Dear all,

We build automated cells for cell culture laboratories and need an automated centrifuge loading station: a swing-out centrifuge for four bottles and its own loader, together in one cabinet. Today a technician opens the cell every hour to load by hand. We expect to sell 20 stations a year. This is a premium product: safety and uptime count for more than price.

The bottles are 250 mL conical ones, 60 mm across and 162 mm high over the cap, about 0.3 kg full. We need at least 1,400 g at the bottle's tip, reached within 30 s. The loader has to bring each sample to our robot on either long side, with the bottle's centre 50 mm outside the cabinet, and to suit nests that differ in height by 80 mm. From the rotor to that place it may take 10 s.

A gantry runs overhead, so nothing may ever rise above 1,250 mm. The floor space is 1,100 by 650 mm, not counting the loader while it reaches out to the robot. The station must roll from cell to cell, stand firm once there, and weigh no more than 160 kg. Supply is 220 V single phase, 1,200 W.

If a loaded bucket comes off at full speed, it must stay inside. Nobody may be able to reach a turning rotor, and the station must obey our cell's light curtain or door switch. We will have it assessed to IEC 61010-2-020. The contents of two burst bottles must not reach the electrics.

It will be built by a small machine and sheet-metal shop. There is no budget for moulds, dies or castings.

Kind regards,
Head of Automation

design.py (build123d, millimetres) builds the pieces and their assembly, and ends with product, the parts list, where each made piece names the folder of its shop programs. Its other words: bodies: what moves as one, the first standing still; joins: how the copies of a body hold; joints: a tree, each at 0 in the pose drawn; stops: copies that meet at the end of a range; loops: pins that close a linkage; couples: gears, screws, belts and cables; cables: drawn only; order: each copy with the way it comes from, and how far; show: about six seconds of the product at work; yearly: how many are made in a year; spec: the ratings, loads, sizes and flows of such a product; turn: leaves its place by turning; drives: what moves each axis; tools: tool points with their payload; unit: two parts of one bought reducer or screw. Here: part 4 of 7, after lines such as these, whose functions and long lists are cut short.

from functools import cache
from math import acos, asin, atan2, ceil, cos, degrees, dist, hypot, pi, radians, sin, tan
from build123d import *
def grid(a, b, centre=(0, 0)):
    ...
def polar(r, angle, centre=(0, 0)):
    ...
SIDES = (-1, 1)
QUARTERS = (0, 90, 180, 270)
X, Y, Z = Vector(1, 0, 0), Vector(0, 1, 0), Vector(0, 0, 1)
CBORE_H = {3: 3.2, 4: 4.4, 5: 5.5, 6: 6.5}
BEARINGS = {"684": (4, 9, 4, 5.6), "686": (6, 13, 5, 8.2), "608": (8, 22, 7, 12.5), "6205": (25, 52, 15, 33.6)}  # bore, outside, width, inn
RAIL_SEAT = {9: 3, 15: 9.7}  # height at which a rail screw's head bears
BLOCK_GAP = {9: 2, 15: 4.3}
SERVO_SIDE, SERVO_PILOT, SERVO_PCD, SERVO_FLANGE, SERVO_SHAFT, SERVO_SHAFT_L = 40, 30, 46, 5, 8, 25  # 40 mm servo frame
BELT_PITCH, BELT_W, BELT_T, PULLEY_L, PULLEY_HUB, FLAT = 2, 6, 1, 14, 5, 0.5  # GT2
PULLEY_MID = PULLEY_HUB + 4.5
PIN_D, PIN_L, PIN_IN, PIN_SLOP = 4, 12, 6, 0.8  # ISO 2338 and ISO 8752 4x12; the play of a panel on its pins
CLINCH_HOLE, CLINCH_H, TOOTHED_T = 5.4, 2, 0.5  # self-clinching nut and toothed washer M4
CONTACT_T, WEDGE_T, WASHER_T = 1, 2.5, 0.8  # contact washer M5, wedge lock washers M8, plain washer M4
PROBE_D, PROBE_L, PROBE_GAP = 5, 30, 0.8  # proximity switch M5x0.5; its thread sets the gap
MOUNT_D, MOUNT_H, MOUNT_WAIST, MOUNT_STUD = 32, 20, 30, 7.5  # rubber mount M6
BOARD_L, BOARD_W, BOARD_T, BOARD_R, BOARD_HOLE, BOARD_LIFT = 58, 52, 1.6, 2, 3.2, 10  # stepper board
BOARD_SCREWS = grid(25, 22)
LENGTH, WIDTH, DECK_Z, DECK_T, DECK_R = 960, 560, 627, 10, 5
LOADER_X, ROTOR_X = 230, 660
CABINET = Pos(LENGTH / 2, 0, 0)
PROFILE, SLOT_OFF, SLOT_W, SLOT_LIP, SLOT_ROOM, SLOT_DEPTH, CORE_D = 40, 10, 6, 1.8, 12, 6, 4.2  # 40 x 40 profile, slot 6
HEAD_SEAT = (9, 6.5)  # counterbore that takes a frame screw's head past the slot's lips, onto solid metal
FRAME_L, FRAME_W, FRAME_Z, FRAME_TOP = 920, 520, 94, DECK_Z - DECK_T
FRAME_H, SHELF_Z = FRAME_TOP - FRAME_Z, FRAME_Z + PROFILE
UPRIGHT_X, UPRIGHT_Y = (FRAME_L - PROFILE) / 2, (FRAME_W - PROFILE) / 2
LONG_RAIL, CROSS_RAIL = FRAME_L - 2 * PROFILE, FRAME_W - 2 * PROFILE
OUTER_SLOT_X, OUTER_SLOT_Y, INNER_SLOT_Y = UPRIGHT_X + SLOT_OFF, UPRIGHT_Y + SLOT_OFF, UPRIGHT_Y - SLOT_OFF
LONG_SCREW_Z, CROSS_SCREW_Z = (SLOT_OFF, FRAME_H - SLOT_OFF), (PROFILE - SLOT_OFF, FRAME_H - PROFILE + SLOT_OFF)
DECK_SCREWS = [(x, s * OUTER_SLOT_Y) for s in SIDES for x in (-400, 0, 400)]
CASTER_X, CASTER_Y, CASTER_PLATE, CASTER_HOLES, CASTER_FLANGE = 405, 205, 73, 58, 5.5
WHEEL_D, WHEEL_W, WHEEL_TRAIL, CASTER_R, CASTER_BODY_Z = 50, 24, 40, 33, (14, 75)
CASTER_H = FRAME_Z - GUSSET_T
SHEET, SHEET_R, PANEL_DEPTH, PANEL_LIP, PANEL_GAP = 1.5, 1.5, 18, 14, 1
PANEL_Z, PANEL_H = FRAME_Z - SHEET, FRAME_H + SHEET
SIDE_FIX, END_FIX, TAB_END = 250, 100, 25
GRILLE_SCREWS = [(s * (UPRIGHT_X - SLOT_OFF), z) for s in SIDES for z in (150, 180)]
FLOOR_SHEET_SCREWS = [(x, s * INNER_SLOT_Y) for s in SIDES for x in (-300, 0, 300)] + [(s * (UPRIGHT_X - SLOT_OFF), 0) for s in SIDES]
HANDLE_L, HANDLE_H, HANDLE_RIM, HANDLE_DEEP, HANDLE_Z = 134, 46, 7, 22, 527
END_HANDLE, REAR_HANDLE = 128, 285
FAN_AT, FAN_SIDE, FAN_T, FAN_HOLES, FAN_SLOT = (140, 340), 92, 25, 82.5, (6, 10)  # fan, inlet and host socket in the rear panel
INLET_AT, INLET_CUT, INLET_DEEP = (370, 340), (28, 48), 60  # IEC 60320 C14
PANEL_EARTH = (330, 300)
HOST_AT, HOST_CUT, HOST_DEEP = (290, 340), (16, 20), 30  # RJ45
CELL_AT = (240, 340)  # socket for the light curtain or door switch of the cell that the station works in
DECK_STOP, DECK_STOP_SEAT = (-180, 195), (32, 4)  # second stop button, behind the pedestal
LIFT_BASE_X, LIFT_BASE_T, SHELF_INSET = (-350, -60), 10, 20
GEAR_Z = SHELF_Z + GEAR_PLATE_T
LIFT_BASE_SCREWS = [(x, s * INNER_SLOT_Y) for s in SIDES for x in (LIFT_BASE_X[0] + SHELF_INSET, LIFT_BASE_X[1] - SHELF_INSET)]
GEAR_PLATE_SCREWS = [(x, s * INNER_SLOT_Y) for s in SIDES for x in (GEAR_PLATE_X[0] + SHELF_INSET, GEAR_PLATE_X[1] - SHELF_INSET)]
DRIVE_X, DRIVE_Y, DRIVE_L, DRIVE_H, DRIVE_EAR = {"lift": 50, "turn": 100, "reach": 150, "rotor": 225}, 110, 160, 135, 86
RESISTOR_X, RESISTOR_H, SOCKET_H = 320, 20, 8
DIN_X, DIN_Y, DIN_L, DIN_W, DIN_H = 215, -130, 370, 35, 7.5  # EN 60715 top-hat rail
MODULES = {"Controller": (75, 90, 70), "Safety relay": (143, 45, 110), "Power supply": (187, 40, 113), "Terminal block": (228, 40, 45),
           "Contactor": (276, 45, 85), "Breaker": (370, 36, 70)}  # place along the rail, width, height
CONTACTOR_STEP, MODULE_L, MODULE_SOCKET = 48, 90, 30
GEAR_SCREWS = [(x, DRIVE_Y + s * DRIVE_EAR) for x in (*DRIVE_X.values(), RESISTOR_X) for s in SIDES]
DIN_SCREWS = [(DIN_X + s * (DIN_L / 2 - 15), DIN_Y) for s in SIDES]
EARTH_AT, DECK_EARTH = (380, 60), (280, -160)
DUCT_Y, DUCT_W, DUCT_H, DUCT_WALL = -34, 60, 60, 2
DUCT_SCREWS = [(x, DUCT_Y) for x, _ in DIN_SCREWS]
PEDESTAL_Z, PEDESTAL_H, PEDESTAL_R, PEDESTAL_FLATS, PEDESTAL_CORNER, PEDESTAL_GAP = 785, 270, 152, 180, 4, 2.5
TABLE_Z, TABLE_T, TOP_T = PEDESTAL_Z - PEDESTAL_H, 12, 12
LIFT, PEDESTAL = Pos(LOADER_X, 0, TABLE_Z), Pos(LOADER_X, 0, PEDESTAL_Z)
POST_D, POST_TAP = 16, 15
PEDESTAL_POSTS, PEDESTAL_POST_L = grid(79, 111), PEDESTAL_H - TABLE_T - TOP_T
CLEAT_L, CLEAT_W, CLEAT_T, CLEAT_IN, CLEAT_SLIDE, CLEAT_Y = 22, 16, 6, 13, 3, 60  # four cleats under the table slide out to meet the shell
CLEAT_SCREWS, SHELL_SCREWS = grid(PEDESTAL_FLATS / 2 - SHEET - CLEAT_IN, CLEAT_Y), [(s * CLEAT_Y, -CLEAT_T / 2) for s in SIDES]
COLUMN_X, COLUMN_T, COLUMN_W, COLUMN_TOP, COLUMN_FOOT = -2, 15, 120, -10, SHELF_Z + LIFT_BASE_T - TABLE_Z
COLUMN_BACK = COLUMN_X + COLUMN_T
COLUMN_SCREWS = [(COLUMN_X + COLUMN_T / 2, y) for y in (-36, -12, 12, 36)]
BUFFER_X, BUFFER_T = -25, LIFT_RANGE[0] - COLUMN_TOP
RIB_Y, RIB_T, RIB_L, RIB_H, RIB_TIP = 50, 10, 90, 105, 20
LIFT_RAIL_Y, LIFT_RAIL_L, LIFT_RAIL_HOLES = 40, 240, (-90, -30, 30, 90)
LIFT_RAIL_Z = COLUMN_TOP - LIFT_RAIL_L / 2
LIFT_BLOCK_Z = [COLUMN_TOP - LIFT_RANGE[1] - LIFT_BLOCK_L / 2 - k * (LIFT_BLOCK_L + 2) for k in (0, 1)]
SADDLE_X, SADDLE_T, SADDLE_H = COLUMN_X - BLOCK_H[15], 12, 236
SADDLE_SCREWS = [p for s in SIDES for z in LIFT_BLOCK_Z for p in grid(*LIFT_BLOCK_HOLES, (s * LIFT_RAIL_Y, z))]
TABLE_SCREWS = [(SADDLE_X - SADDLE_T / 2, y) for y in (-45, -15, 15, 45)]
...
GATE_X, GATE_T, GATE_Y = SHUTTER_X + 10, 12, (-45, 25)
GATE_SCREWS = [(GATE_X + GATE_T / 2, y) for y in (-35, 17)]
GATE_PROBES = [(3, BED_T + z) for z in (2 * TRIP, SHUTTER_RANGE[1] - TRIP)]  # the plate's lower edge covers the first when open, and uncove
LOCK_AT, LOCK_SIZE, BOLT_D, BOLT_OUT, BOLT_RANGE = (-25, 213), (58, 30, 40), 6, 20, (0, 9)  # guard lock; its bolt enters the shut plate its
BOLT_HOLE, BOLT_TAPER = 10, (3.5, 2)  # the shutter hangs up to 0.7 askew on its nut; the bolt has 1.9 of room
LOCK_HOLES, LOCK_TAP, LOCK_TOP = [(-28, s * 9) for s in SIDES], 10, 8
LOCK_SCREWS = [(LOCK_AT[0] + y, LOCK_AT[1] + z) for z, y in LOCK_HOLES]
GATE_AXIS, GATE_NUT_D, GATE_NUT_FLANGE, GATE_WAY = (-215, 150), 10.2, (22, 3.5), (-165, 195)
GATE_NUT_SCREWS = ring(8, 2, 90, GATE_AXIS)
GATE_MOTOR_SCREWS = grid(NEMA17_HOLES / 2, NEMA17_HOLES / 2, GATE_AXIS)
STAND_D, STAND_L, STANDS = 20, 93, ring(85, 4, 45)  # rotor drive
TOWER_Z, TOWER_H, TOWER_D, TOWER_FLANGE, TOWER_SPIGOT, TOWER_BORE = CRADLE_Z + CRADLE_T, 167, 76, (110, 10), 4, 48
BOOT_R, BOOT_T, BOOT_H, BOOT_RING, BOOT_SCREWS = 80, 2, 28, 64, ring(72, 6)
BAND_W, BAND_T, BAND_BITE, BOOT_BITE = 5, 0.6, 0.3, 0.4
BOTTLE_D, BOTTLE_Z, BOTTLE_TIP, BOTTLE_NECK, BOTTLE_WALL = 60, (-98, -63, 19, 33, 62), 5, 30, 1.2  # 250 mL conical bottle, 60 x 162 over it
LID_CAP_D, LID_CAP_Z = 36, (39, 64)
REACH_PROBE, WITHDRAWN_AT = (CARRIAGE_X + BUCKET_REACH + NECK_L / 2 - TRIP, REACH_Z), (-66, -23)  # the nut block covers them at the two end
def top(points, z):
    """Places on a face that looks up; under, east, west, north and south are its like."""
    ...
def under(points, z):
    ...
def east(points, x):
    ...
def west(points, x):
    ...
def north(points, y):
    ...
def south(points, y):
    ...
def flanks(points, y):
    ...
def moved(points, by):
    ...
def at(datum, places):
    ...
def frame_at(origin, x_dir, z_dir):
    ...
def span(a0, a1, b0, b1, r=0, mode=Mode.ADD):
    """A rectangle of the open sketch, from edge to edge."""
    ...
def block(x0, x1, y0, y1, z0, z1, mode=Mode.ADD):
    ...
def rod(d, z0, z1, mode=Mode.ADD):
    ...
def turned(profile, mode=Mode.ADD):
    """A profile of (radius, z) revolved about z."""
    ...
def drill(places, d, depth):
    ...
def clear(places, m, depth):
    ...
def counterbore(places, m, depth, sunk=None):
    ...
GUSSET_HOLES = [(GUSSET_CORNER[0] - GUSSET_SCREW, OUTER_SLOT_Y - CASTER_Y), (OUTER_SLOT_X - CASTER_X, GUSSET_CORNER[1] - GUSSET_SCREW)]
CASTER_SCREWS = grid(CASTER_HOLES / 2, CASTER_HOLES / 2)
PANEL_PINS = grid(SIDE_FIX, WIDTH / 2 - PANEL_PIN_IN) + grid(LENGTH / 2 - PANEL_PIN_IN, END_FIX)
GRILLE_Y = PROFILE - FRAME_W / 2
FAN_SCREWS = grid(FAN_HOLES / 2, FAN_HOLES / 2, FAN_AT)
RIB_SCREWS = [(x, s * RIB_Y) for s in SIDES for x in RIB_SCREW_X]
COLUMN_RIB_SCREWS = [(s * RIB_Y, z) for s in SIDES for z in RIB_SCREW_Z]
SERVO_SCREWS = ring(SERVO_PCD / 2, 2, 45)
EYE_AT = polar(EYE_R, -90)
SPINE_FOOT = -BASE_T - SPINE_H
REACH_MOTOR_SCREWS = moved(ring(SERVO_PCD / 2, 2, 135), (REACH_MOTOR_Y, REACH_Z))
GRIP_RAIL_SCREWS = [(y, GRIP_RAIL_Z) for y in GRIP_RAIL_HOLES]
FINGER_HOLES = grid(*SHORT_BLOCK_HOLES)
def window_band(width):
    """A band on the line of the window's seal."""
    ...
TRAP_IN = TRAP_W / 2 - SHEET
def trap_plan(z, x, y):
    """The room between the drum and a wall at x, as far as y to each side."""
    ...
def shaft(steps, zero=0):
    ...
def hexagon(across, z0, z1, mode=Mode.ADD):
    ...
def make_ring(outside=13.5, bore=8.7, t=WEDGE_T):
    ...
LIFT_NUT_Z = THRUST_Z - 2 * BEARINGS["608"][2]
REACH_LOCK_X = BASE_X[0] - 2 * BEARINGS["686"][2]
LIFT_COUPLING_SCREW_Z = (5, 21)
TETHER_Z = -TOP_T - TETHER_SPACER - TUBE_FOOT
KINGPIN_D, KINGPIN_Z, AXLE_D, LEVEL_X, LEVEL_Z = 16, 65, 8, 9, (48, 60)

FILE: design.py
def make_din_module(name="Contactor"):
    _, width, height = MODULES[name]
    claw = [(MODULE_L / 2, 3), (DIN_W / 2 + 0.6, 3), (DIN_W / 2 - 0.5, DIN_H - 1.5), (DIN_W / 2 - 0.5, DIN_H - 1), (DIN_W / 2 + 0.1, DIN_H - 1), (DIN_W / 2 + 0.1, DIN_H)]
    with BuildPart() as p:
        with BuildSketch(Plane.YZ):
            Polygon(*claw, *[(-y, z) for y, z in claw[::-1]], (-MODULE_L / 2, height), (MODULE_L / 2, height), align=None)
        extrude(amount=width / 2, both=True)
        for s in SIDES:
            block(1 - width / 2, width / 2 - 1, s * MODULE_SOCKET - 7, s * MODULE_SOCKET + 7, height, height + SOCKET_H)  # plug-in terminals
    return p.part


def make_wiring_duct():
    with BuildPart() as p:
        block(-DIN_L / 2, DIN_L / 2, -DUCT_W / 2, DUCT_W / 2, 0, DUCT_H)
        block(-DIN_L / 2, DIN_L / 2, DUCT_WALL - DUCT_W / 2, DUCT_W / 2 - DUCT_WALL, DUCT_WALL, DUCT_H, Mode.SUBTRACT)
        with GridLocations(20, 0, 18, 1):
            block(-4, 4, -DUCT_W, DUCT_W, 12, DUCT_H, Mode.SUBTRACT)
        clear(top(moved(DUCT_SCREWS, (-DIN_X, -DUCT_Y)), DUCT_WALL), 4, DUCT_WALL)
    return p.part


def make_grommet(hole=WAY_D, wall=ARM_T, bore=8, lip=2, collar=1):
    r = hole / 2
    with BuildPart() as p:
        turned([(bore / 2, -1), (r + lip, -1), (r + lip, 0), (r, 0), (r, wall), (r + lip, wall), (r + lip, wall + collar), (bore / 2, wall + collar)])
    return p.part


def make_cable_entry():
    """A grommet that seals round each lead."""
    with BuildPart() as p:
        add(make_grommet(BED_WAY_D, DECK_T, BED_LEADS["motor"], 3, BED_COLLAR))
        for name, d in BED_LEADS.items():
            drill(top([BED_PLACES[name]], DECK_T + BED_COLLAR), d, DECK_T + BED_COLLAR + 1)
    return p.part


def make_lead_clip():
    r, reach = CLIP_D / 2 + CLIP_T, CLIP_SCREW[0] - CLIP_AT[0]
    with BuildPart() as p:
        with BuildSketch(Plane.XZ):
            span(0, reach + 4, 0, CLIP_T)
            with Locations((0, r)):
                Circle(r)
                Circle(CLIP_D / 2, mode=Mode.SUBTRACT)
        extrude(amount=CLIP_W / 2, both=True)
        clear(top([(reach, 0)], CLIP_T), 3, CLIP_T)
    return p.part


def make_cable_tie():
    """Drawn tight round the cable post and the bundle beside it."""
    with BuildPart() as p:
        for t, mode in ((1.2, Mode.ADD), (0, Mode.SUBTRACT)):
            post_r, bundle_r, apart = POST_D / 2 + t, BUNDLE_D / 2 + t, TABLE_WAY[1] - CABLE_POST[1]
            lean = degrees(acos((post_r - bundle_r) / apart))
            with BuildSketch():
                Circle(post_r)
                with Locations((0, apart)):
                    Circle(bundle_r)
                Polygon(polar(post_r, 90 - lean), polar(bundle_r, 90 - lean, (0, apart)), polar(bundle_r, 90 + lean, (0, apart)), polar(post_r, 90 + lean), align=None)
            extrude(amount=4.8, mode=mode)
        block(-3, 3, -POST_D / 2 - 6, -POST_D / 2 - 0.8, -1, 5.8)
    return p.part


def make_ring_terminal():
    with BuildPart() as p:
        rod(9, 0, 1)
        block(0, 16, -2.5, 2.5, 0, 1)
        block(8, 16, -2.5, 2.5, 0, 5)
        rod(4.3, 0, 1, Mode.SUBTRACT)
    return p.part


# ---------------------------------------------------------------- bought sensors and centrifuge parts
def make_probe():
    with BuildPart() as p:
        rod(PROBE_D, 0, PROBE_L)
    return p.part


def make_block_sensor(size=EYE_SIZE):
    x, y, z = size
    with BuildPart() as p:
        block(-x / 2, x / 2, -y / 2, y / 2, 0, z)
        counterbore(top([(0, 0)], z), 3, z)
    return p.part


LOOK_SIZE, SHAKE_H = (12, 12, 8.2), 26


def make_shake_sensor():
    with BuildPart() as p:
        hexagon(17, 0, 8)
        rod(15, 8, SHAKE_H)
        rod(6, -8, 0)
    return p.part


BOLT_COLLAR = (-30, -25)


def make_guard_lock():
    """Its face is z = 0. A spring throws the bolt and a solenoid draws it; two contacts close only when the bolt is right out."""
    height, width, depth = LOCK_SIZE
    with BuildPart() as p:
        block(LOCK_TOP - height, LOCK_TOP, -width / 2, width / 2, -depth, 0)
        rod(BOLT_D + 0.06, BOLT_COLLAR[0], 0, Mode.SUBTRACT)
        rod(2 * BOLT_D + 0.06, BOLT_COLLAR[0], BOLT_COLLAR[1] + BOLT_RANGE[1], Mode.SUBTRACT)
        drill(top(LOCK_HOLES, 0), 4, LOCK_TAP)
    return p.part


def make_lock_bolt():
    tip, taper = BOLT_TAPER
    with BuildPart() as p:
        shaft([(2 * BOLT_D, *BOLT_COLLAR)])
        turned([(0, BOLT_COLLAR[1]), (BOLT_D / 2, BOLT_COLLAR[1]), (BOLT_D / 2, BOLT_OUT - taper), (tip / 2, BOLT_OUT), (0, BOLT_OUT)])
    return p.part


def make_jamb_liner():
    with BuildPart() as p:
        with BuildSketch():
            span(*GROOVE_X, JAMB_Y[0], GROOVE_Y)
            span(GROOVE_X[0] + LINER_T, GROOVE_X[1] - LINER_T, JAMB_Y[0], GROOVE_Y - LINER_T, mode=Mode.SUBTRACT)
        extrude(amount=JAMB_L / 2, both=True)
    return p.part


def make_jamb_peg():
    with BuildPart() as p:
        turned([(0, -PEG_SHANK), (3.4, -PEG_SHANK), (4, 0.6 - PEG_SHANK), (4, 0), (PEG_D / 2, 0), (PEG_D / 2, PEG_H - 1.5), (PEG_D / 2 - 1, PEG_H), (0, PEG_H)])
        hexagon(4, PEG_H - 3, PEG_H, Mode.SUBTRACT)
    return p.part


def make_sponge_ring(groove=SEAL_GROOVE, t=SEAL_T):
    """A strip laid round a groove, drawn at its free height."""
    return make_ring(2 * (groove[1] - SEAL_PLAY), 2 * (groove[0] + SEAL_PLAY), t)


def make_window_seal():
    """Free, its lip stands 3 high; it is drawn short and straight where the shutter bends it over"""
    with BuildPart() as p:
        extrude(window_band(WIPER_W), WIPER_DEEP, dir=X)
        extrude(window_band(WIPER_LIP[0]), WIPER_LIP[1], dir=-X)
    return p.part


def make_mist_filter():
    with BuildPart() as p:
        extrude(trap_plan(TRAP_Z[0], TRAP_X - SHEET, TRAP_IN), FILTER_TOP - TRAP_Z[0])
        chamfer([*p.edges().filter_by(Axis.Z).group_by(Axis.X)[-1], *p.edges().filter_by(Axis.Y).group_by(Axis.X)[-1].group_by(Axis.Z)[0]], SHEET_R)
    return p.part


DRAIN_STUB, DRAIN_BODY = FLOOR_T - GUTTER_DEEP - 0.5, 14
DRAIN_L = CASE / 2 - DRAIN_AT[0] - 2 * DRAIN_SOCKET[0]


def make_drain_elbow():
    outside, bore = DRAIN_TUBE
    with BuildPart() as p:
        rod(DRAIN_D, 0, DRAIN_STUB)
        hexagon(DRAIN_BODY + 3, -6, 0)
        rod(DRAIN_BODY + 1, -DRAIN_DROP - DRAIN_BODY / 2 - 1, -6)
        with Locations(*east([(0, -DRAIN_DROP)], 0)):
            rod(DRAIN_BODY, 0, DRAIN_SOCKET[1])
            rod(outside, *DRAIN_SOCKET, Mode.SUBTRACT)
            rod(bore, 0, DRAIN_SOCKET[0], Mode.SUBTRACT)
        rod(bore + 1, -DRAIN_DROP - bore / 2 - 1, DRAIN_STUB, Mode.SUBTRACT)
    return p.part


def make_drain_coupling():
    """Shut until a hose is plugged in; its valve is left out"""
    outside, bore = DRAIN_TUBE
    with BuildPart() as p:
        rod(DRAIN_PORT, -DRAIN_SOCKET[1], 0)
        hexagon(DRAIN_BODY + 3, 0, 4)
        rod(DRAIN_BODY, 4, 12)
        rod(outside, -DRAIN_SOCKET[1], -DRAIN_SOCKET[0], Mode.SUBTRACT)
        rod(bore, -DRAIN_SOCKET[0], 12, Mode.SUBTRACT)
    return p.part


def make_boot():
    neck, t = TOWER_D / 2, BOOT_T
    steps = [(BOOT_RING - 1, t + BOOT_BITE), (BOOT_RING - 3, 10), (54, 10), (52, 18), (45, 18), (neck + t, BOOT_H - 6), (neck + t, BOOT_H)]
    inside = [(neck, BOOT_H), (neck, BOOT_H - 7), (44, 18 - t), (50.5, 18 - t), (52.5, 10 - t), (BOOT_RING - 4.5, 10 - t), (BOOT_RING - 2.5, 0)]
    with BuildPart() as p:
        turned([(BOOT_R, 0), (BOOT_R, t + BOOT_BITE), *steps, *inside])
        clear(top(BOOT_SCREWS, t + BOOT_BITE), 4, t + BOOT_BITE)
    return p.part


def make_boot_clamp():
    r = TOWER_D / 2 + BOOT_T - BAND_BITE
    with BuildPart() as p:
        rod(2 * (r + BAND_T), 0, BAND_W)
        block(0, r + 4, -3, 3, 0, BAND_W)
        rod(2 * r, 0, BAND_W, Mode.SUBTRACT)
    return p.part


def make_bottle():
    tip, foot, shoulder, neck, mouth = BOTTLE_Z
    r, n, w = BOTTLE_D / 2, BOTTLE_NECK / 2, BOTTLE_WALL
    with BuildPart() as p:
        turned([(0, tip), (BOTTLE_TIP / 2, tip), (r, foot), (r, shoulder), (r - 3, shoulder + 5), (n, neck), (n, mouth),
                (n - w, mouth), (n - w, neck - 0.7), (r - 3.9, shoulder + 4.1), (r - w, shoulder - 0.3), (r - w, foot + 0.4), (BOTTLE_TIP / 2 - 0.6, tip + w), (0, tip + w)])
    return p.part


def make_bottle_cap():
    low, high = LID_CAP_Z
    with BuildPart() as p:
        turned([(BOTTLE_NECK / 2, low), (LID_CAP_D / 2, low), (LID_CAP_D / 2, high - 0.6), (LID_CAP_D / 2 - 0.6, high), (0, high), (0, BOTTLE_Z[4]), (BOTTLE_NECK / 2, BOTTLE_Z[4])])
    return p.part


# ---------------------------------------------------------------- where each copy stands, and on which body
COPIES, SCREWS = {}, {}


def lay(name, body, *places):
    COPIES.setdefault(name, []).extend((body, p) for p in places)


def fasten(name, size, body, datum, places):
    SCREWS[name] = size
    lay(name, body, *at(datum, places))


def bearing(name, inner_body, outer_body, *places):
    lay(f"{name} inner", inner_body, *places)
    lay(f"{name} outer", outer_body, *places)


def pulley(name, body, place, bore):
    lay(name, body, place)
    fasten(f"{name} screw", ("ISO4026", 3, 4), body, place, east([(0, PULLEY_HUB / 2)], bore / 2 - FLAT + 4))


def probes(name, body, datum, faces, nose):
    """Proximity switches screwed through a wall from its back face, each with its lock nut."""
    lay(name, body, *[datum * f * Pos(0, 0, -nose) for f in faces])
    lay(f"{name} nut", body, *at(datum, faces))


def board(name, body, datum, z):
    lay(f"{name} spacer", body, *at(datum, top(BOARD_SCREWS, z)))
    lay("Stepper board", body, datum * Pos(0, 0, z + BOARD_LIFT))
    fasten(f"{name} screw", (CAP, 3, 8), body, datum, top(BOARD_SCREWS, z + BOARD_LIFT + BOARD_T))


def root(too_small, low, high):
    for _ in range(24):
        middle = (low + high) / 2
        low, high = (middle, high) if too_small(middle) else (low, middle)
    return low


@cache
def chain_pins(reach):
    """The pivots (x, z) of the energy chain: back along the base, round the bend and forward to the carriage."""
    def laid(run):
        def course(s):
            turn = min(max(s - run, 0) / CHAIN_R, pi)
            return CHAIN_END_X - min(s, run) - CHAIN_R * sin(turn) + max(s - run - pi * CHAIN_R, 0), CHAIN_Z + CHAIN_R * (1 - cos(turn))
        marks = [0]
        for _ in range(CHAIN_LINKS):
            marks.append(root(lambda s: dist(course(s), course(marks[-1])) < CHAIN_PITCH, marks[-1] + CHAIN_PITCH, marks[-1] + CHAIN_PITCH + 1))
        return [course(s) for s in marks]
    return laid(root(lambda run: laid(run)[-1][0] > CHAIN_END_X + reach, 0, CHAIN_LINKS * CHAIN_PITCH))


def chain_turns(reach):
    """How far each link has come round from lying on the base."""
    pins = chain_pins(reach)
    return [degrees(atan2(abs(b[1] - a[1]), a[0] - b[0])) for a, b in zip(pins, pins[1:])]


# Set screws, and all screws of frame, rotor, rotor drive, lid, shutter and loader, have a pre-applied nylon locking patch (DIN 267-28)
CAP, BUTTON, FLUSH, GRUB, HEX = "ISO4762", "ISO7380", "ISO10642", "ISO4026", "ISO4017"

# cabinet
UPRIGHTS = grid(UPRIGHT_X, UPRIGHT_Y)
RAIL_Z = (FRAME_Z + PROFILE / 2, FRAME_TOP - PROFILE / 2)
lay("Upright", "frame", *[CABINET * Pos(x, y, FRAME_Z + FRAME_H / 2) * Rot(90 - 90 * y / UPRIGHT_Y, 90 - 90 * x / UPRIGHT_X, 0) * Pos(0, 0, -FRAME_H / 2) for x, y in UPRIGHTS])
lay("Long rail", "frame", *[CABINET * frame_at((-LONG_RAIL / 2, s * UPRIGHT_Y, z), -k * Y, X) for s in SIDES for k, z in zip(SIDES, RAIL_Z)])
lay("Cross rail", "frame", *[CABINET * frame_at((s * UPRIGHT_X, -CROSS_RAIL / 2, z), -k * X, Y) for s in SIDES for k, z in zip(SIDES, RAIL_Z)])
LONG_ENDS = [(s * UPRIGHT_Y + k * SLOT_OFF, FRAME_Z + z) for s in SIDES for k in SIDES for z in LONG_SCREW_Z]
CROSS_ENDS = [(s * UPRIGHT_X + k * SLOT_OFF, FRAME_Z + z) for s in SIDES for k in SIDES for z in CROSS_SCREW_Z]
HEAD_X, HEAD_Y = FRAME_L / 2 - HEAD_SEAT[1], FRAME_W / 2 - HEAD_SEAT[1]
fasten("Frame screw", (CAP, 5, 50), "frame", CABINET, west(LONG_ENDS, -HEAD_X) + east(LONG_ENDS, HEAD_X) + flanks(CROSS_ENDS, HEAD_Y))
CASTERS = grid(CASTER_X, CASTER_Y)
GUSSET_SCREWS = [p for x, y in GUSSET_HOLES for p in grid(CASTER_X + x, CASTER_Y + y)]
PANEL_SCREWS = grid(SIDE_FIX, OUTER_SLOT_Y) + grid(OUTER_SLOT_X, END_FIX)
SLOT_NUTS = ([(p, FRAME_TOP, Z) for p in DECK_SCREWS] + [(p, SHELF_Z, Z) for p in LIFT_BASE_SCREWS + GEAR_PLATE_SCREWS]
             + [(p, FRAME_Z, -Z) for p in GUSSET_SCREWS + PANEL_SCREWS + FLOOR_SHEET_SCREWS])
lay("Slot nut", "frame", *[CABINET * frame_at((x, y, z), Y if abs(x) > LONG_RAIL / 2 else X, out) for (x, y), z, out in SLOT_NUTS],
    *[CABINET * frame_at((x, GRILLE_Y, z), Z, Y) for x, z in GRILLE_SCREWS])
for n, (x, y) in enumerate(CASTERS, 1):
    place = CABINET * Pos(x, y, 0)
    lay("Caster plate", "frame", place * (Pos(0, 0, CASTER_H) * Rot(0, 0, 90 - 90 * x / CASTER_X) if x * y > 0 else Pos(0, 0, FRAME_Z) * Rot(90 - 90 * y / CASTER_Y, 90 - 90 * x / CASTER_X, 0)))
    lay("Caster top", "frame", place)
    lay("Caster body", f"caster {n}", place)
    lay("Caster foot", f"caster {n}", place * Pos(LEVEL_X, 0, 0))
    lay("Caster wheel", f"wheel {n}", place * Pos(-WHEEL_TRAIL, 0, WHEEL_D / 2) * Rot(90, 0, 0))
    fasten("Caster screw", (BUTTON, 6, 12), "frame", place, under(CASTER_SCREWS, CASTER_H - CASTER_FLANGE))
lay("Caster plate washer", "frame", *at(CABINET, under(GUSSET_SCREWS, CASTER_H)))
fasten("Caster plate screw", (CAP, 5, 16), "frame", CABINET, under(GUSSET_SCREWS, CASTER_H - CONTACT_T))
lay("Floor sheet", "frame", CABINET * Pos(0, 0, PANEL_Z))
lay("Inlet guard", "frame", CABINET)
for name, faces in (("Floor sheet", under(FLOOR_SHEET_SCREWS, PANEL_Z)), ("Inlet guard", north(GRILLE_SCREWS, GRILLE_Y + SHEET))):
    lay(f"{name} washer", "frame", *at(CABINET, faces))
    fasten(f"{name} screw", (BUTTON, 5, 8), "frame", CABINET, [face * Pos(0, 0, CONTACT_T) for face in faces])
lay("Deck", "frame", CABINET * Pos(0, 0, FRAME_TOP))
fasten("Deck screw", (CAP, 5, 10), "frame", CABINET, top(DECK_SCREWS, DECK_Z - CBORE_H[5]))
lay("Deck grommet", "frame", Pos(ROTOR_X, 0, FRAME_TOP) * Pos(*BED_WAY, 0))
lay("Panel pin", "frame", *at(CABINET, under(PANEL_PINS, FRAME_TOP + PIN_IN)))
lay("Side panel", "frame", CABINET * Pos(0, -WIDTH / 2, PANEL_Z))
lay("Rear panel", "frame", CABINET * Rot(0, 0, 180) * Pos(0, -WIDTH / 2, PANEL_Z))
lay("End panel", "frame", *[CABINET * Rot(0, 0, 90 * s) * Pos(0, -LENGTH / 2, PANEL_Z) for s in SIDES])
lay("Panel washer", "frame", *at(CABINET, under(PANEL_SCREWS, PANEL_Z)))  # their teeth earth the panels through the paint
fasten("Panel screw", (BUTTON, 5, 8), "frame", CABINET, under(PANEL_SCREWS, PANEL_Z - CONTACT_T))
lay("Handle", "frame", *[CABINET * frame_at((s * LENGTH / 2, k * END_HANDLE, HANDLE_Z), Y, s * X) for s in SIDES for k in SIDES],
    *[CABINET * frame_at((k * REAR_HANDLE, WIDTH / 2, HANDLE_Z), X, Y) for k in SIDES])
lay("Fan", "frame", CABINET * frame_at((FAN_AT[0], WIDTH / 2 - SHEET, FAN_AT[1]), X, Y))
fasten("Fan screw", (BUTTON, 4, 8), "frame", CABINET, north(FAN_SCREWS, WIDTH / 2))
lay("Mains inlet", "frame", CABINET * frame_at((INLET_AT[0], WIDTH / 2, INLET_AT[1]), X, Y))
for name, (x, z) in (("Host socket", HOST_AT), ("Cell guard socket", CELL_AT)):
    lay(name, "frame", CABINET * frame_at((x, WIDTH / 2, z), X, Y))
PANEL_STUD = CABINET * frame_at((PANEL_EARTH[0], WIDTH / 2 - SHEET, PANEL_EARTH[1]), -Z, -Y)
lay("Earth nut", "frame", PANEL_STUD)  # clinched into bare metal; the spot is masked from the paint

# electrics
ELECTRICS = CABINET * Pos(0, 0, GEAR_Z)
lay("Electrical plate", "frame", CABINET * Pos(0, 0, SHELF_Z))
fasten("Electrical plate screw", (CAP, 5, 10), "frame", ELECTRICS, top(GEAR_PLATE_SCREWS, 0))
lay("Loader drive", "frame", *[ELECTRICS * Pos(DRIVE_X[axis], DRIVE_Y, 0) for axis in ("lift", "turn", "reach")])
lay("Rotor drive", "frame", ELECTRICS * Pos(DRIVE_X["rotor"], DRIVE_Y, 0))
lay("Brake resistor", "frame", ELECTRICS * Pos(RESISTOR_X, DRIVE_Y, 0))
fasten("Drive screw", (CAP, 4, 8), "frame", ELECTRICS, top(GEAR_SCREWS, 3))
lay("DIN rail", "frame", ELECTRICS * Pos(DIN_X, DIN_Y, 0))
fasten("DIN rail screw", (BUTTON, 4, 6), "frame", ELECTRICS, top(DIN_SCREWS, 1))
lay("Wiring duct", "frame", ELECTRICS * Pos(DIN_X, DUCT_Y, 0))
fasten("Duct screw", (BUTTON, 4, 6), "frame", ELECTRICS, top(DUCT_SCREWS, DUCT_WALL))
for name, (x, _, _) in MODULES.items():
    lay(name, "frame", ELECTRICS * Pos(x, DIN_Y, 0))
lay("Contactor", "frame", ELECTRICS * Pos(MODULES["Contactor"][0] + CONTACTOR_STEP, DIN_Y, 0))
for datum, name, length in ((ELECTRICS * Pos(*EARTH_AT, 0) * Rot(0, 0, -90), "Earth screw", 6), (HOUSING * Pos(*BED_EARTH, BED_T) * Rot(0, 0, 90), "Earth screw", 6),
                            (CABINET * frame_at((*DECK_EARTH, FRAME_TOP), Y, -Z), "Earth screw", 6), (PANEL_STUD * Pos(0, 0, CLINCH_H), "Panel earth screw", 5)):
    lay("Earth lock washer", "frame", datum)
    lay("Earth terminal", "frame", datum * Pos(0, 0, TOOTHED_T))
    fasten(name, (CAP, 4, length), "frame", datum, top([(0, 0)], TOOTHED_T + 1))

# lift
LIFT_SPINDLE = LIFT * Pos(*LIFT_AXIS, 0)
lay("Lift base", "frame", Pos(LOADER_X, 0, SHELF_Z))
fasten("Lift base screw", (CAP, 5, 10), "frame", CABINET, top(LIFT_BASE_SCREWS, SHELF_Z + LIFT_BASE_T - CBORE_H[5]))
lay("Lift column", "frame", LIFT)
fasten("Column screw", (CAP, 6, 20), "frame", LIFT, under(COLUMN_SCREWS + [CABLE_POST], COLUMN_FOOT - LIFT_BASE_T))
lay("Cable post", "frame", LIFT * Pos(*CABLE_POST, COLUMN_FOOT))
lay("Cable tie", "frame", *[LIFT * Pos(*CABLE_POST, z) for z in TIE_Z])
lay("Column rib", "frame", *[LIFT * Pos(COLUMN_BACK, s * RIB_Y, COLUMN_FOOT) for s in SIDES])
fasten("Rib foot screw", (CAP, 5, 20), "frame", LIFT, under(RIB_SCREWS, COLUMN_FOOT - LIFT_BASE_T))
fasten("Rib screw", (CAP, 5, 25), "frame", LIFT, west(COLUMN_RIB_SCREWS, COLUMN_X))
lay("Lift rail", "frame", *[LIFT * frame_at((COLUMN_X, s * LIFT_RAIL_Y, LIFT_RAIL_Z), Z, -X) for s in SIDES])
fasten("Lift rail screw", (CAP, 4, 16), "frame", LIFT, west(LIFT_RAIL_SCREWS, COLUMN_X - RAIL_SEAT[15]))
lay("Lift block", "pedestal", *[LIFT * frame_at((COLUMN_X, s * LIFT_RAIL_Y, z), Z, -X) for s in SIDES for z in LIFT_BLOCK_Z])
lay("Lift saddle", "pedestal", LIFT)
lay("Column pin", "frame", *at(LIFT, west(LIFT_RAIL_PINS, COLUMN_X + PIN_L - LIFT_RAIL_PIN_H) + east(BRACKET_PINS, COLUMN_BACK - PIN_IN)))
lay("Saddle pin", "pedestal", *at(LIFT, east(SADDLE_PINS, SADDLE_X - PIN_IN) + top(TABLE_PINS, -PIN_IN)))
fasten("Saddle screw", (CAP, 4, 16), "pedestal", LIFT, west(SADDLE_SCREWS, SADDLE_X - SADDLE_T))
lay("Lift buffer", "frame", LIFT * Pos(0, 0, COLUMN_TOP))
fasten("Buffer screw", (FLUSH, 4, 12), "frame", LIFT, top(COLUMN_SCREWS, COLUMN_TOP + BUFFER_T))
LIFT_PROBE_NOSE = COLUMN_T + BLOCK_GAP[15] - PROBE_GAP
probes("Lift switch", "frame", LIFT, east(LIFT_PROBES, COLUMN_BACK), LIFT_PROBE_NOSE)
lay("Lift bearing block", "frame", LIFT_SPINDLE * Pos(0, 0, THRUST_Z - THRUST_T))
lay("Lift motor mount", "frame", LIFT_SPINDLE * Pos(0, 0, LIFT_MOTOR_Z))
fasten("Bracket screw", (CAP, 5, 25), "frame", LIFT, west(BRACKET_SCREWS, COLUMN_X))
bearing("Lift bearing", "lift screw", "frame", *[LIFT_SPINDLE * Pos(0, 0, LIFT_NUT_Z + k * BEARINGS["608"][2]) for k in (0, 1)])
lay("Lift bearing cap", "frame", LIFT_SPINDLE * Pos(0, 0, THRUST_Z))
fasten("Lift cap screw", (CAP, 3, 10), "frame", LIFT_SPINDLE, top(LIFT_CAP_SCREWS, THRUST_Z + CAP_T))
lay("Lift ball screw", "lift screw", LIFT_SPINDLE)
lay("Lift lock nut", "lift screw", *at(LIFT_SPINDLE, under([(0, 0)], LIFT_NUT_Z)))
lay("Lift coupling", "lift screw", LIFT_SPINDLE * Pos(0, 0, LIFT_COUPLING_Z))
fasten("Lift coupling screw", (GRUB, 4, 6), "lift screw", LIFT_SPINDLE, [east([(0, LIFT_COUPLING_Z + z)], d / 2 - FLAT + 6)[0] for z, d in zip(LIFT_COUPLING_SCREW_Z, (SERVO_SHAFT, 6))])
lay("Lift motor", "frame", LIFT_SPINDLE * Pos(0, 0, LIFT_MOTOR_Z))
lay("Lift motor shaft", "lift screw", LIFT_SPINDLE * Pos(0, 0, LIFT_MOTOR_Z))
fasten("Lift motor screw", (CAP, 4, 12), "frame", LIFT_SPINDLE, under(SERVO_SCREWS, LIFT_MOTOR_Z - SERVO_FLANGE))
lay("Lift ball nut", "pedestal", LIFT_SPINDLE)
fasten("Lift nut screw", (CAP, 4, 16), "pedestal", LIFT, under(LIFT_NUT_SCREWS, -LIFT_NUT_FLANGE))
lay("Lift table", "pedestal", LIFT)
fasten("Table screw", (CAP, 5, 25), "pedestal", LIFT, top(TABLE_SCREWS, TABLE_T))
lay("Screw sleeve", "pedestal", LIFT_SPINDLE)
fasten("Sleeve screw", (CAP, 4, 12), "pedestal", LIFT, top(SHROUD_SCREWS, TABLE_T + SHROUD_FOOT[2]))
lay("Table grommet", "pedestal", LIFT * Pos(*TABLE_WAY, 0))
lay("Pedestal post", "pedestal", *[LIFT * Pos(x, y, TABLE_T) for x, y in PEDESTAL_POSTS])
fasten("Pedestal post screw", (CAP, 6, 25), "pedestal", LIFT, under(PEDESTAL_POSTS, 0))
lay("Pedestal top", "pedestal", PEDESTAL)
fasten("Pedestal top screw", (CAP, 6, 16), "pedestal", PEDESTAL, top(PEDESTAL_POSTS, -CBORE_H[6]))
lay("Pedestal shell", "pedestal", LIFT)
lay("Shell cleat", "pedestal", *[LIFT * Pos(x, y, 0) * Rot(0, 0, 180 * (x < 0)) for x, y in CLEAT_SCREWS])
lay("Cleat washer", "pedestal", *at(LIFT, under(CLEAT_SCREWS, -CLEAT_T)))
fasten("Cleat screw", (CAP, 4, 16), "pedestal", LIFT, under(CLEAT_SCREWS, -CLEAT_T - WASHER_T))
fasten("Shell screw", (BUTTON, 3, 6), "pedestal", LIFT, west(SHELL_SCREWS, -PEDESTAL_FLATS / 2) + east(SHELL_SCREWS, PEDESTAL_FLATS / 2))

# turn
TURN_DRIVE = PEDESTAL * Pos(*TURN_MOTOR, TURN_MOTOR_Z)
lay("Turn gear case", "pedestal", PEDESTAL)
lay("Turn gear output", "slide", PEDESTAL)
lay("Turn gear input", "turn input", PEDESTAL)

fasten("Turn gear screw", (CAP, 3, 16), "pedestal", PEDESTAL, under(GEAR_CASE_SCREWS, -TOP_T - GEAR_FLANGE_T))
pulley("Turn gear pulley", "turn input", PEDESTAL * frame_at((0, 0, TURN_BELT_Z + PULLEY_MID), X, -Z), GEAR_INPUT_D)
lay("Turn motor spacer", "pedestal", *at(PEDESTAL, under(TURN_SPACERS, -TOP_T)))
lay("Turn motor mount", "pedestal", TURN_DRIVE)
fasten("Turn mount screw", (CAP, 4, 12), "pedestal", PEDESTAL, under(TURN_SPACERS, TURN_MOTOR_Z))
lay("Turn motor", "pedestal", TURN_DRIVE)
lay("Turn motor shaft", "turn motor", TURN_DRIVE)
fasten("Turn motor screw", (CAP, 4, 10), "pedestal", TURN_DRIVE, under(SERVO_SCREWS, -SERVO_FLANGE))
pulley("Turn motor pulley", "turn motor", PEDESTAL * Pos(*TURN_MOTOR, TURN_BELT_Z - PULLEY_MID), SERVO_SHAFT)
lay("Turn belt", "pedestal", PEDESTAL * frame_at((0, 0, TURN_BELT_Z), Y, Z))
lay("Turn sensor", "pedestal", PEDESTAL * Pos(*EYE_AT, 0))
fasten("Turn sensor screw", (CAP, 3, 20), "pedestal", PEDESTAL, top([EYE_AT], EYE_SIZE[2] - CBORE_H[3]))
lay("Cable tube", "slide", PEDESTAL * Pos(0, 0, GEAR_OUTPUT_Z + GEAR_BOSS_H))
CAPSULE = PEDESTAL * Pos(0, 0, TUBE_FOOT)
CAPSULE_HUB = CAPSULE * Rot(0, 0, -135)
lay("Slip ring rotor", "slide", CAPSULE_HUB)
fasten("Slip ring clamp screw", (CAP, 3, 12), "slide", CAPSULE_HUB, north([CAPSULE_SCREW], CAPSULE_SEAT))
lay("Slip ring stator", "pedestal", CAPSULE)
lay("Slip ring spacer", "pedestal", *at(PEDESTAL, under([TETHER_AT], -TOP_T)))
fasten("Torque arm screw", (BUTTON, 4, 6), "pedestal", CAPSULE, under([TETHER_AT], TETHER_Z - TETHER_T))
lay("Home vane", "slide", PEDESTAL * Pos(0, 0, GEAR_OUTPUT_Z))
lay("Turn flange", "slide", PEDESTAL * Pos(0, 0, FLANGE_Z))
fasten("Flange screw", (CAP, 4, 12), "slide", PEDESTAL, top(FLANGE_SCREWS, FLANGE_Z + FLANGE_T - CBORE_H[4]))
lay("Turn stop pin", "pedestal", *at(PEDESTAL, top(TURN_STOPS, STOP_PIN_H - PIN_L)))
lay("Turn dog", "slide", *at(PEDESTAL, under([DOG_AT], FLANGE_Z + PIN_L - DOG_H)))
lay("Lead clip", "slide", PEDESTAL * Pos(*CLIP_AT, FLANGE_Z + FLANGE_T))
fasten("Lead clip screw", (CAP, 3, 8), "slide", PEDESTAL, top([CLIP_SCREW], FLANGE_Z + FLANGE_T + CLIP_T))

# reach
REACH_SPINDLE = SLIDE * frame_at((0, 0, REACH_Z), Z, X)
REACH_DRIVE = SLIDE * frame_at((BASE_X[0], REACH_MOTOR_Y, REACH_Z), Z, -X)
lay("Spine pin", "slide", *at(SLIDE, top(SPINE_PINS, SPINE_FOOT - PIN_IN)))
lay("Spine", "slide", SLIDE)
fasten("Spine screw", (CAP, 5, 50), "slide", SLIDE, top(SPINE_SCREWS, -BASE_T - SPINE_CBORE))
REACH_PROBE_NOSE = SPINE_Y[1] - NUT_BLOCK_W / 2 - PROBE_GAP
probes("Reach switch", "slide", SLIDE, north([REACH_PROBE], SPINE_Y[1]), REACH_PROBE_NOSE)
lay("Withdrawn switch", "slide", *at(SLIDE, under([WITHDRAWN_AT], -BASE_T)))
fasten("Withdrawn switch screw", (CAP, 3, 10), "slide", SLIDE, under([WITHDRAWN_AT], CBORE_H[3] - BASE_T - LOOK_SIZE[2]))
lay("Slide base", "slide", SLIDE)
fasten("Slide base screw", (CAP, 4, 12), "slide", SLIDE, top(BASE_SCREWS, -CBORE_H[4]))
lay("Reach rail", "slide", *[SLIDE * Pos(REACH_RAIL_X, s * REACH_RAIL_Y, 0) for s in SIDES])
lay("Reach rail pin", "slide", *at(SLIDE, top(REACH_RAIL_PINS, REACH_PIN_H - REACH_PIN_L)))
fasten("Reach rail screw", (CAP, 3, 8), "slide", SLIDE, top(REACH_RAIL_SCREWS, RAIL_SEAT[9]))
lay("Chain guide", "slide", SLIDE)
fasten("Chain guide screw", (FLUSH, 3, 10), "slide", SLIDE, top(STRIP_SCREWS, STRIP_T))
lay("Screw support", "slide", SLIDE * Pos(SUPPORT_X, 0, 0))
fasten("Support screw", (FLUSH, 3, 16), "slide", SLIDE, top(SUPPORT_SCREWS, 0))
lay("End plate", "slide", SLIDE)
fasten("End plate screw", (FLUSH, 4, 16), "slide", SLIDE, top(END_SCREWS, -SHEET))
bearing("Reach bearing", "reach screw", "slide", *[REACH_SPINDLE * Pos(0, 0, x) for x in (REACH_LOCK_X, REACH_LOCK_X + BEARINGS["686"][2], SUPPORT_X + 1)])
lay("Bearing retainer", "slide", SLIDE * Pos(BASE_X[0], 0, REACH_Z))
fasten("Retainer screw", (CAP, 3, 12), "slide", SLIDE, east(RETAINER_SCREWS, BASE_X[0] + RETAINER[2]))
lay("Reach ball screw", "reach screw", REACH_SPINDLE)
lay("Reach lock nut", "reach screw", *at(SLIDE, west([(0, REACH_Z)], REACH_LOCK_X)))
pulley("Reach screw pulley", "reach screw", REACH_SPINDLE * Pos(0, 0, REACH_BELT_X - PULLEY_MID), 5)
lay("Reach motor", "slide", REACH_DRIVE)
lay("Reach motor shaft", "reach motor", REACH_DRIVE)
fasten("Reach motor screw", (CAP, 4, 25), "slide", SLIDE, east(REACH_MOTOR_SCREWS, BASE_X[0] + SERVO_FLANGE))
lay("Reach motor washer", "slide", *at(SLIDE, west(REACH_MOTOR_SCREWS, END_X)))
lay("Reach motor nut", "slide", *at(SLIDE, west(REACH_MOTOR_SCREWS, END_X - WASHER_T)))
pulley("Reach motor pulley", "reach motor", REACH_DRIVE * Pos(0, 0, BASE_X[0] - REACH_BELT_X - PULLEY_MID), SERVO_SHAFT)
lay("Reach belt", "slide", SLIDE * frame_at((REACH_BELT_X, 0, REACH_Z), Y, X))
lay("Belt cover", "slide", SLIDE * Pos(BOX_X, 0, 0))
fasten("Belt cover screw", (BUTTON, 3, 6), "slide", SLIDE, south(BOX_SCREW, BASE_Y[0]) + north(BOX_SCREW, BASE_Y[1]))
LINKS = [SLIDE * Pos(x, CHAIN_Y, z) * Rot(0, 180 + turn, 0) for (x, z), turn in zip(chain_pins(0), chain_turns(0))]
for n, place in enumerate(LINKS, 1):
    lay("Chain link", f"link {n}", place)
lay("Lower chain anchor", "slide", SLIDE * Pos(CHAIN_END_X, CHAIN_Y, CHAIN_Z))
lay("Upper chain anchor", "carriage", SLIDE * Pos(CHAIN_END_X, CHAIN_Y, CHAIN_TOP - CHAIN_Z) * Rot(180, 0, 0))
fasten("Lower anchor screw", (CAP, 3, 12), "slide", SLIDE, under(ANCHOR_SCREWS, -BASE_T))
fasten("Upper anchor screw", (BUTTON, 3, 6), "carriage", SLIDE, top(ANCHOR_SCREWS, CHAIN_TOP + ARM_T))

# carriage
lay("Reach block", "carriage", *[SLIDE * Pos(x, y, 0) for x, y in REACH_BLOCKS])
lay("Nut block", "carriage", SLIDE * Pos(CARRIAGE_X, 0, 0))
lay("Reach ball nut", "carriage", REACH_SPINDLE * Pos(0, 0, REACH_NUT_X) * Rot(0, 0, 90))
fasten("Reach nut screw", (CAP, 3, 10), "carriage", SLIDE, west(REACH_NUT_SCREWS, REACH_NUT_X - REACH_NUT_FLANGE))
lay("Carriage plate", "carriage", SLIDE)
fasten("Carriage screw", (CAP, 3, 5), "carriage", SLIDE, top(PLATE_SCREWS, PLATE_TOP - PLATE_SUNK))
fasten("Neck screw", (CAP, 3, 10), "carriage", SLIDE, top(NECK_SCREWS, PLATE_TOP - PLATE_SUNK))
lay("Mast pin", "carriage", *at(SLIDE, top(MAST_PINS, PLATE_TOP - PIN_IN)))
lay("Carriage mast", "carriage", SLIDE)
fasten("Mast screw", (CAP, 4, 16), "carriage", SLIDE, top(MAST_SCREWS, MAST_FOOT_TOP))
board("Gripper board", "carriage", SLIDE * Pos(*CARRIAGE_BOARD, 0), MAST_FOOT_TOP)
lay("Carriage hood", "carriage", SLIDE)
fasten("Hood screw", (CAP, 3, 8), "carriage", SLIDE, top(HOOD_SCREWS, PLATE_TOP + HOOD_FOOT))
fasten("Hood top screw", (BUTTON, 3, 8), "carriage", SLIDE, top(HOOD_TOP_SCREWS, HOOD_TOP))
lay("Chain bracket", "carriage", SLIDE)
lay("Bracket grommet", "carriage", *at(SLIDE, north([HOOD_WAY], PLATE_W / 2)))
fasten("Chain bracket screw", (BUTTON, 3, 8), "carriage", SLIDE, north(ARM_SCREWS, PLATE_W / 2 + ARM_T))

# gripper
GRIP_SPINDLE = GRIPPER * frame_at((0, 0, 0), Z, Y)
GRIP_DRIVE = GRIPPER * frame_at((GRIP_MOTOR_X, WALL_Y, 0), Z, Y)
lay("Gripper spacer", "carriage", GRIPPER * Pos(0, -WALL_Y, 0), GRIPPER * Pos(0, HOOD_W / 2, 0))
lay("Gripper side plate", "carriage", GRIPPER * Pos(0, -WALL_OUT, 0))
lay("Sensor grommet", "carriage", *at(GRIPPER, south([LOOK_WAY], -WALL_Y)))
lay("Gripper motor plate", "carriage", GRIPPER * Pos(0, WALL_Y, 0))
lay("Gripper cheek", "carriage", GRIPPER * Pos(0, -WALL_OUT - CHEEK_T, 0))
fasten("Gripper screw", (CAP, 3, 20), "carriage", GRIPPER, south(WALL_SCREWS, -WALL_OUT - CHEEK_T) + north(WALL_SCREWS, WALL_OUT))
lay("Gripper bridge", "carriage", GRIPPER * Pos(WALL_X[1], 0, 0))
lay("Tie bar", "carriage", *at(GRIPPER, north([TIE_AT], -WALL_Y)))
fasten("Bridge screw", (BUTTON, 3, 10), "carriage", GRIPPER, flanks(BRIDGE_SCREWS + [TIE_AT], WALL_OUT))
lay("Bearing boss", "carriage", *[GRIPPER * frame_at((0, s * WALL_OUT, 0), X, s * Y) for s in SIDES])
fasten("Boss screw", (CAP, 2, 8), "carriage", GRIPPER, flanks(BOSS_SCREWS, WALL_OUT + BOSS_T))
bearing("Grip bearing", "grip screw", "carriage", *at(GRIPPER, flanks([(0, 0)], WALL_Y)))
lay("Grip lead screw", "grip screw", GRIP_SPINDLE)
pulley("Grip screw pulley", "grip screw", GRIP_SPINDLE * Pos(0, 0, GRIP_BELT_Y - PULLEY_MID), 4)
lay("Grip motor", "carriage", GRIP_DRIVE * Rot(0, 0, 90))
lay("Grip motor shaft", "grip motor", GRIP_DRIVE)
fasten("Grip motor screw", (CAP, 2.5, 8), "carriage", GRIPPER, north(GRIP_MOTOR_SCREWS, WALL_OUT))
pulley("Grip motor pulley", "grip motor", GRIP_DRIVE * Pos(0, 0, GRIP_BELT_Y - PULLEY_MID - WALL_Y), 5)
lay("Grip belt", "carriage", GRIPPER * frame_at((0, GRIP_BELT_Y, 0), -X, Y))
lay("Belt guard", "carriage", GRIPPER * Pos(0, WALL_OUT, 0))
fasten("Guard screw", (CAP, 3, 25), "carriage", GRIPPER, north(GUARD_SCREWS, WALL_OUT + GUARD_DEEP - CBORE_H[3]))
lay("Grip rail", "carriage", GRIPPER * frame_at((WALL_X[1], 0, GRIP_RAIL_Z), Y, X))
fasten("Grip rail screw", (CAP, 3, 8), "carriage", GRIPPER, east(GRIP_RAIL_SCREWS, WALL_X[1] + RAIL_SEAT[9]))
lay("Finger sensor", "carriage", GRIPPER * frame_at((LOOK_AT[0], -WALL_OUT, LOOK_AT[1]), X, -Y))
lay("Bucket sensor", "carriage", *at(GRIPPER, under([BUCKET_EYE], BRIDGE_Z[0])))
fasten("Grip sensor screw", (CAP, 3, 10), "carriage", GRIPPER, south([LOOK_AT], CBORE_H[3] - WALL_OUT - LOOK_SIZE[2]) + under([BUCKET_EYE], BRIDGE_Z[0] + CBORE_H[3] - LOOK_SIZE[2]))
for s, body in zip(SIDES, ("near finger", "far finger")):
    jaw = GRIPPER * Pos(0, 0, GRIP_RAIL_Z) * Rot(90 - 90 * s, 0, 0)
    lay("Grip block", body, GRIPPER * frame_at((WALL_X[1], s * FINGER_Y, GRIP_RAIL_Z), Y, X))
    lay("Grip nut", body, GRIP_SPINDLE * Pos(0, 0, s * FINGER_Y - LINK_W / 2))
    lay("Nut link", body, GRIPPER * Pos(0, s * FINGER_Y, 0))
    lay("Finger", body, jaw)
    fasten("Finger screw", (BUTTON, 3, 12), body, jaw, east(moved(FINGER_HOLES, (FINGER_Y, 0)), FINGER_X + FINGER_ROOT))
    lay("Finger pad", body, jaw * Pos(NOTCH_X, JAW_Y, 0))
    fasten("Pad screw", (FLUSH, 3, 12), body, jaw, north(PAD_SCREWS, JAW_Y + JAW_T))

# centrifuge case
lay("Centrifuge base", "frame", HOUSING)
lay("Base grommet", "frame", HOUSING * Pos(*BED_WAY, 0))
lay("Foot", "frame", *at(HOUSING, under(FEET, 0)))
fasten("Foot screw", (CAP, 6, 16), "frame", HOUSING, under(FEET, -MOUNT_H - DECK_T))
lay("Case post", "frame", *[HOUSING * Pos(x, y, z) for z in (BED_T, FLOOR_TOP) for x, y in CASE_POSTS])
fasten("Case post screw", (FLUSH, 6, 20), "frame", HOUSING, under(CASE_POSTS, 0))
fasten("Case stud", ("ROD", 6, 30), "frame", HOUSING, top(CASE_POSTS, FLOOR_Z + FLOOR_T / 2 + 15))
lay("Chamber floor", "frame", HOUSING * Pos(0, 0, FLOOR_Z))
lay("Drum seal", "frame", HOUSING * Pos(0, 0, FLOOR_TOP - SEAL_DEEP))
lay("Rim seal", "frame", HOUSING * Pos(0, 0, ROOF_Z + DRUM_GROOVE - DRUM_TOP_SEAL))
for name in ("Guard drum", "Window frame", "Window seal"):
    lay(name, "frame", HOUSING)
for name in ("Filter pocket", "Mist filter"):
    lay(name, "frame", HOUSING * Rot(0, 0, TRAP_ANGLE))
lay("Seam strap", "frame", HOUSING * Rot(0, 0, DRUM_SEAM) * frame_at(((DRUM_R ** 2 - STRAP[0] ** 2 / 4) ** 0.5, 0, (FLOOR_TOP + ROOF_Z) / 2), Y, -X))
lay("Drum lug", "frame", *[HOUSING * Rot(0, 0, FOOT_ANGLE + a) * Pos(0, 0, FLOOR_TOP) for a in QUARTERS])
fasten("Drum screw", (CAP, 8, 16), "frame", HOUSING, under(DRUM_SCREWS, FLOOR_Z))
lay("Drain elbow", "frame", HOUSING * Pos(*DRAIN_AT, FLOOR_Z))
lay("Drain tube", "frame", *at(HOUSING, east([DRAIN_OUT], DRAIN_AT[0] + DRAIN_SOCKET[0])))
lay("Drain coupling", "frame", *at(HOUSING, east([DRAIN_OUT], CASE / 2)))
lay("Drain nut", "frame", *at(HOUSING, west([DRAIN_OUT], CASE / 2 - CASE_T)))
lay("Vent grommet", "frame", *at(HOUSING, top(VENTS, FLOOR_Z)))
lay("Drip tray", "frame", *[HOUSING * Pos(x, y, FLOOR_Z) for x, y in VENTS])
fasten("Tray screw", (CAP, 3, 30), "frame", HOUSING, under(TRAY_SCREWS, FLOOR_Z + TRAY_FOOT + CBORE_H[3]))
probes("Thermometer", "frame", HOUSING, under([THERMOMETER], FLOOR_Z), FLOOR_T + THERMOMETER_IN)
lay("Top plate", "frame", HOUSING * Pos(0, 0, ROOF_Z))
fasten("Top plate screw", (CAP, 6, 16), "frame", HOUSING, top(CASE_POSTS, CASE_H - CBORE_H[6]))
lay("Case pin", "frame", *at(HOUSING, under(LIP_HOLES, ROOF_Z + PIN_IN)))
lay("Window lid", "frame", HOUSING * Pos(0, 0, ROOF_Z - LID_T))
fasten("Lid screw", (BUTTON, 4, 10), "frame", HOUSING, under(LID_SCREWS, ROOF_Z - LID_T))
lay("Case shell", "frame", *[HOUSING * Pos(0, 0, BED_T) * Rot(0, 0, a) for a in (0, 180)])
lay("Window panel", "frame", HOUSING * Pos(0, 0, BED_T))
lay("Apron", "frame", HOUSING * Pos(-CASE / 2, 0, 0))
lay("Display panel", "frame", HOUSING * Pos(0, 0, BED_T))
lay("Clinch nut", "frame", *at(HOUSING, top(LIP_HOLES, BED_T + CASE_T)))
fasten("Case screw", (HEX, 4, 12), "frame", HOUSING, under(LIP_HOLES, 0))  # a flat spanner reaches them between base and deck
lay("Display", "frame", HOUSING * frame_at((CASE / 2, *SCREEN_AT), Y, X))
for name, deep in (("Stop dish", 0), ("Stop button", DISH_DEEP), ("Stop contacts", DISH_DEEP + DISH_T)):
    lay(name, "frame", HOUSING * frame_at((CASE / 2 - deep, *STOP_AT), Y, X))
lay("Stop button", "frame", CABINET * Pos(*DECK_STOP, DECK_Z))
lay("Stop contacts", "frame", CABINET * Pos(*DECK_STOP, FRAME_TOP + DECK_STOP_SEAT[1]))

# shutter
GATE_DRIVE = HOUSING * frame_at((*GATE_AXIS, FLOOR_TOP), Y, -Z)
lay("Shutter post", "frame", HOUSING * Pos(GATE_X, 0, 0))
fasten("Shutter post screw", (CAP, 6, 20), "frame", HOUSING, under(GATE_SCREWS, 0))
GATE_PROBE_NOSE = GATE_X + GATE_T - SHUTTER_X - PROBE_GAP
probes("Shutter switch", "frame", HOUSING, east(GATE_PROBES, GATE_X + GATE_T), GATE_PROBE_NOSE)
LOCK = HOUSING * frame_at((GATE_X + GATE_T, *LOCK_AT), Z, -X)
lay("Guard lock", "frame", LOCK)
lay("Lock bolt", "bolt", LOCK)
fasten("Guard lock screw", (CAP, 4, 20), "frame", HOUSING, west(LOCK_SCREWS, GATE_X))
for name in ("Shutter jamb", "Jamb liner"):
    lay(name, "frame", *[HOUSING * Pos(0, 0, BED_T + JAMB_L / 2) * Rot(90 - 90 * s, 0, 0) for s in SIDES])
fasten("Jamb screw", (CAP, 8, 25), "frame", HOUSING, under(JAMB_SCREWS, 0))
lay("Jamb peg", "frame", *at(HOUSING, top(JAMB_SCREWS, BED_T + JAMB_L)))
lay("Shutter carrier", "shutter", HOUSING)
lay("Shutter motor", "frame", GATE_DRIVE)
lay("Shutter lead screw", "shutter screw", GATE_DRIVE)
fasten("Shutter motor screw", (CAP, 3, 12), "frame", HOUSING, under(GATE_MOTOR_SCREWS, FLOOR_Z))
lay("Shutter nut", "shutter", HOUSING * Pos(*GATE_AXIS, CARRIER_Z + LUG_T))
fasten("Shutter nut screw", (CAP, 3, 12), "shutter", HOUSING, under(GATE_NUT_SCREWS, CARRIER_Z))
lay("Shutter", "shutter", HOUSING * Pos(SHUTTER_X, 0, 0))
fasten("Shutter screw", (FLUSH, 4, 16), "shutter", HOUSING, west(SHUTTER_SCREWS, SHUTTER_X - SHUTTER_T))
board("Shutter board", "frame", HOUSING * Pos(*SHUTTER_BOARD, 0), BED_T)

# rotor
lay("Drive post", "frame", *[HOUSING * Pos(x, y, BED_T) for x, y in STANDS])
fasten("Drive post screw", (CAP, 6, 20), "frame", HOUSING, under(STANDS, 0))
lay("Isolator", "frame", *at(HOUSING, top(STANDS, BED_T + STAND_L)))
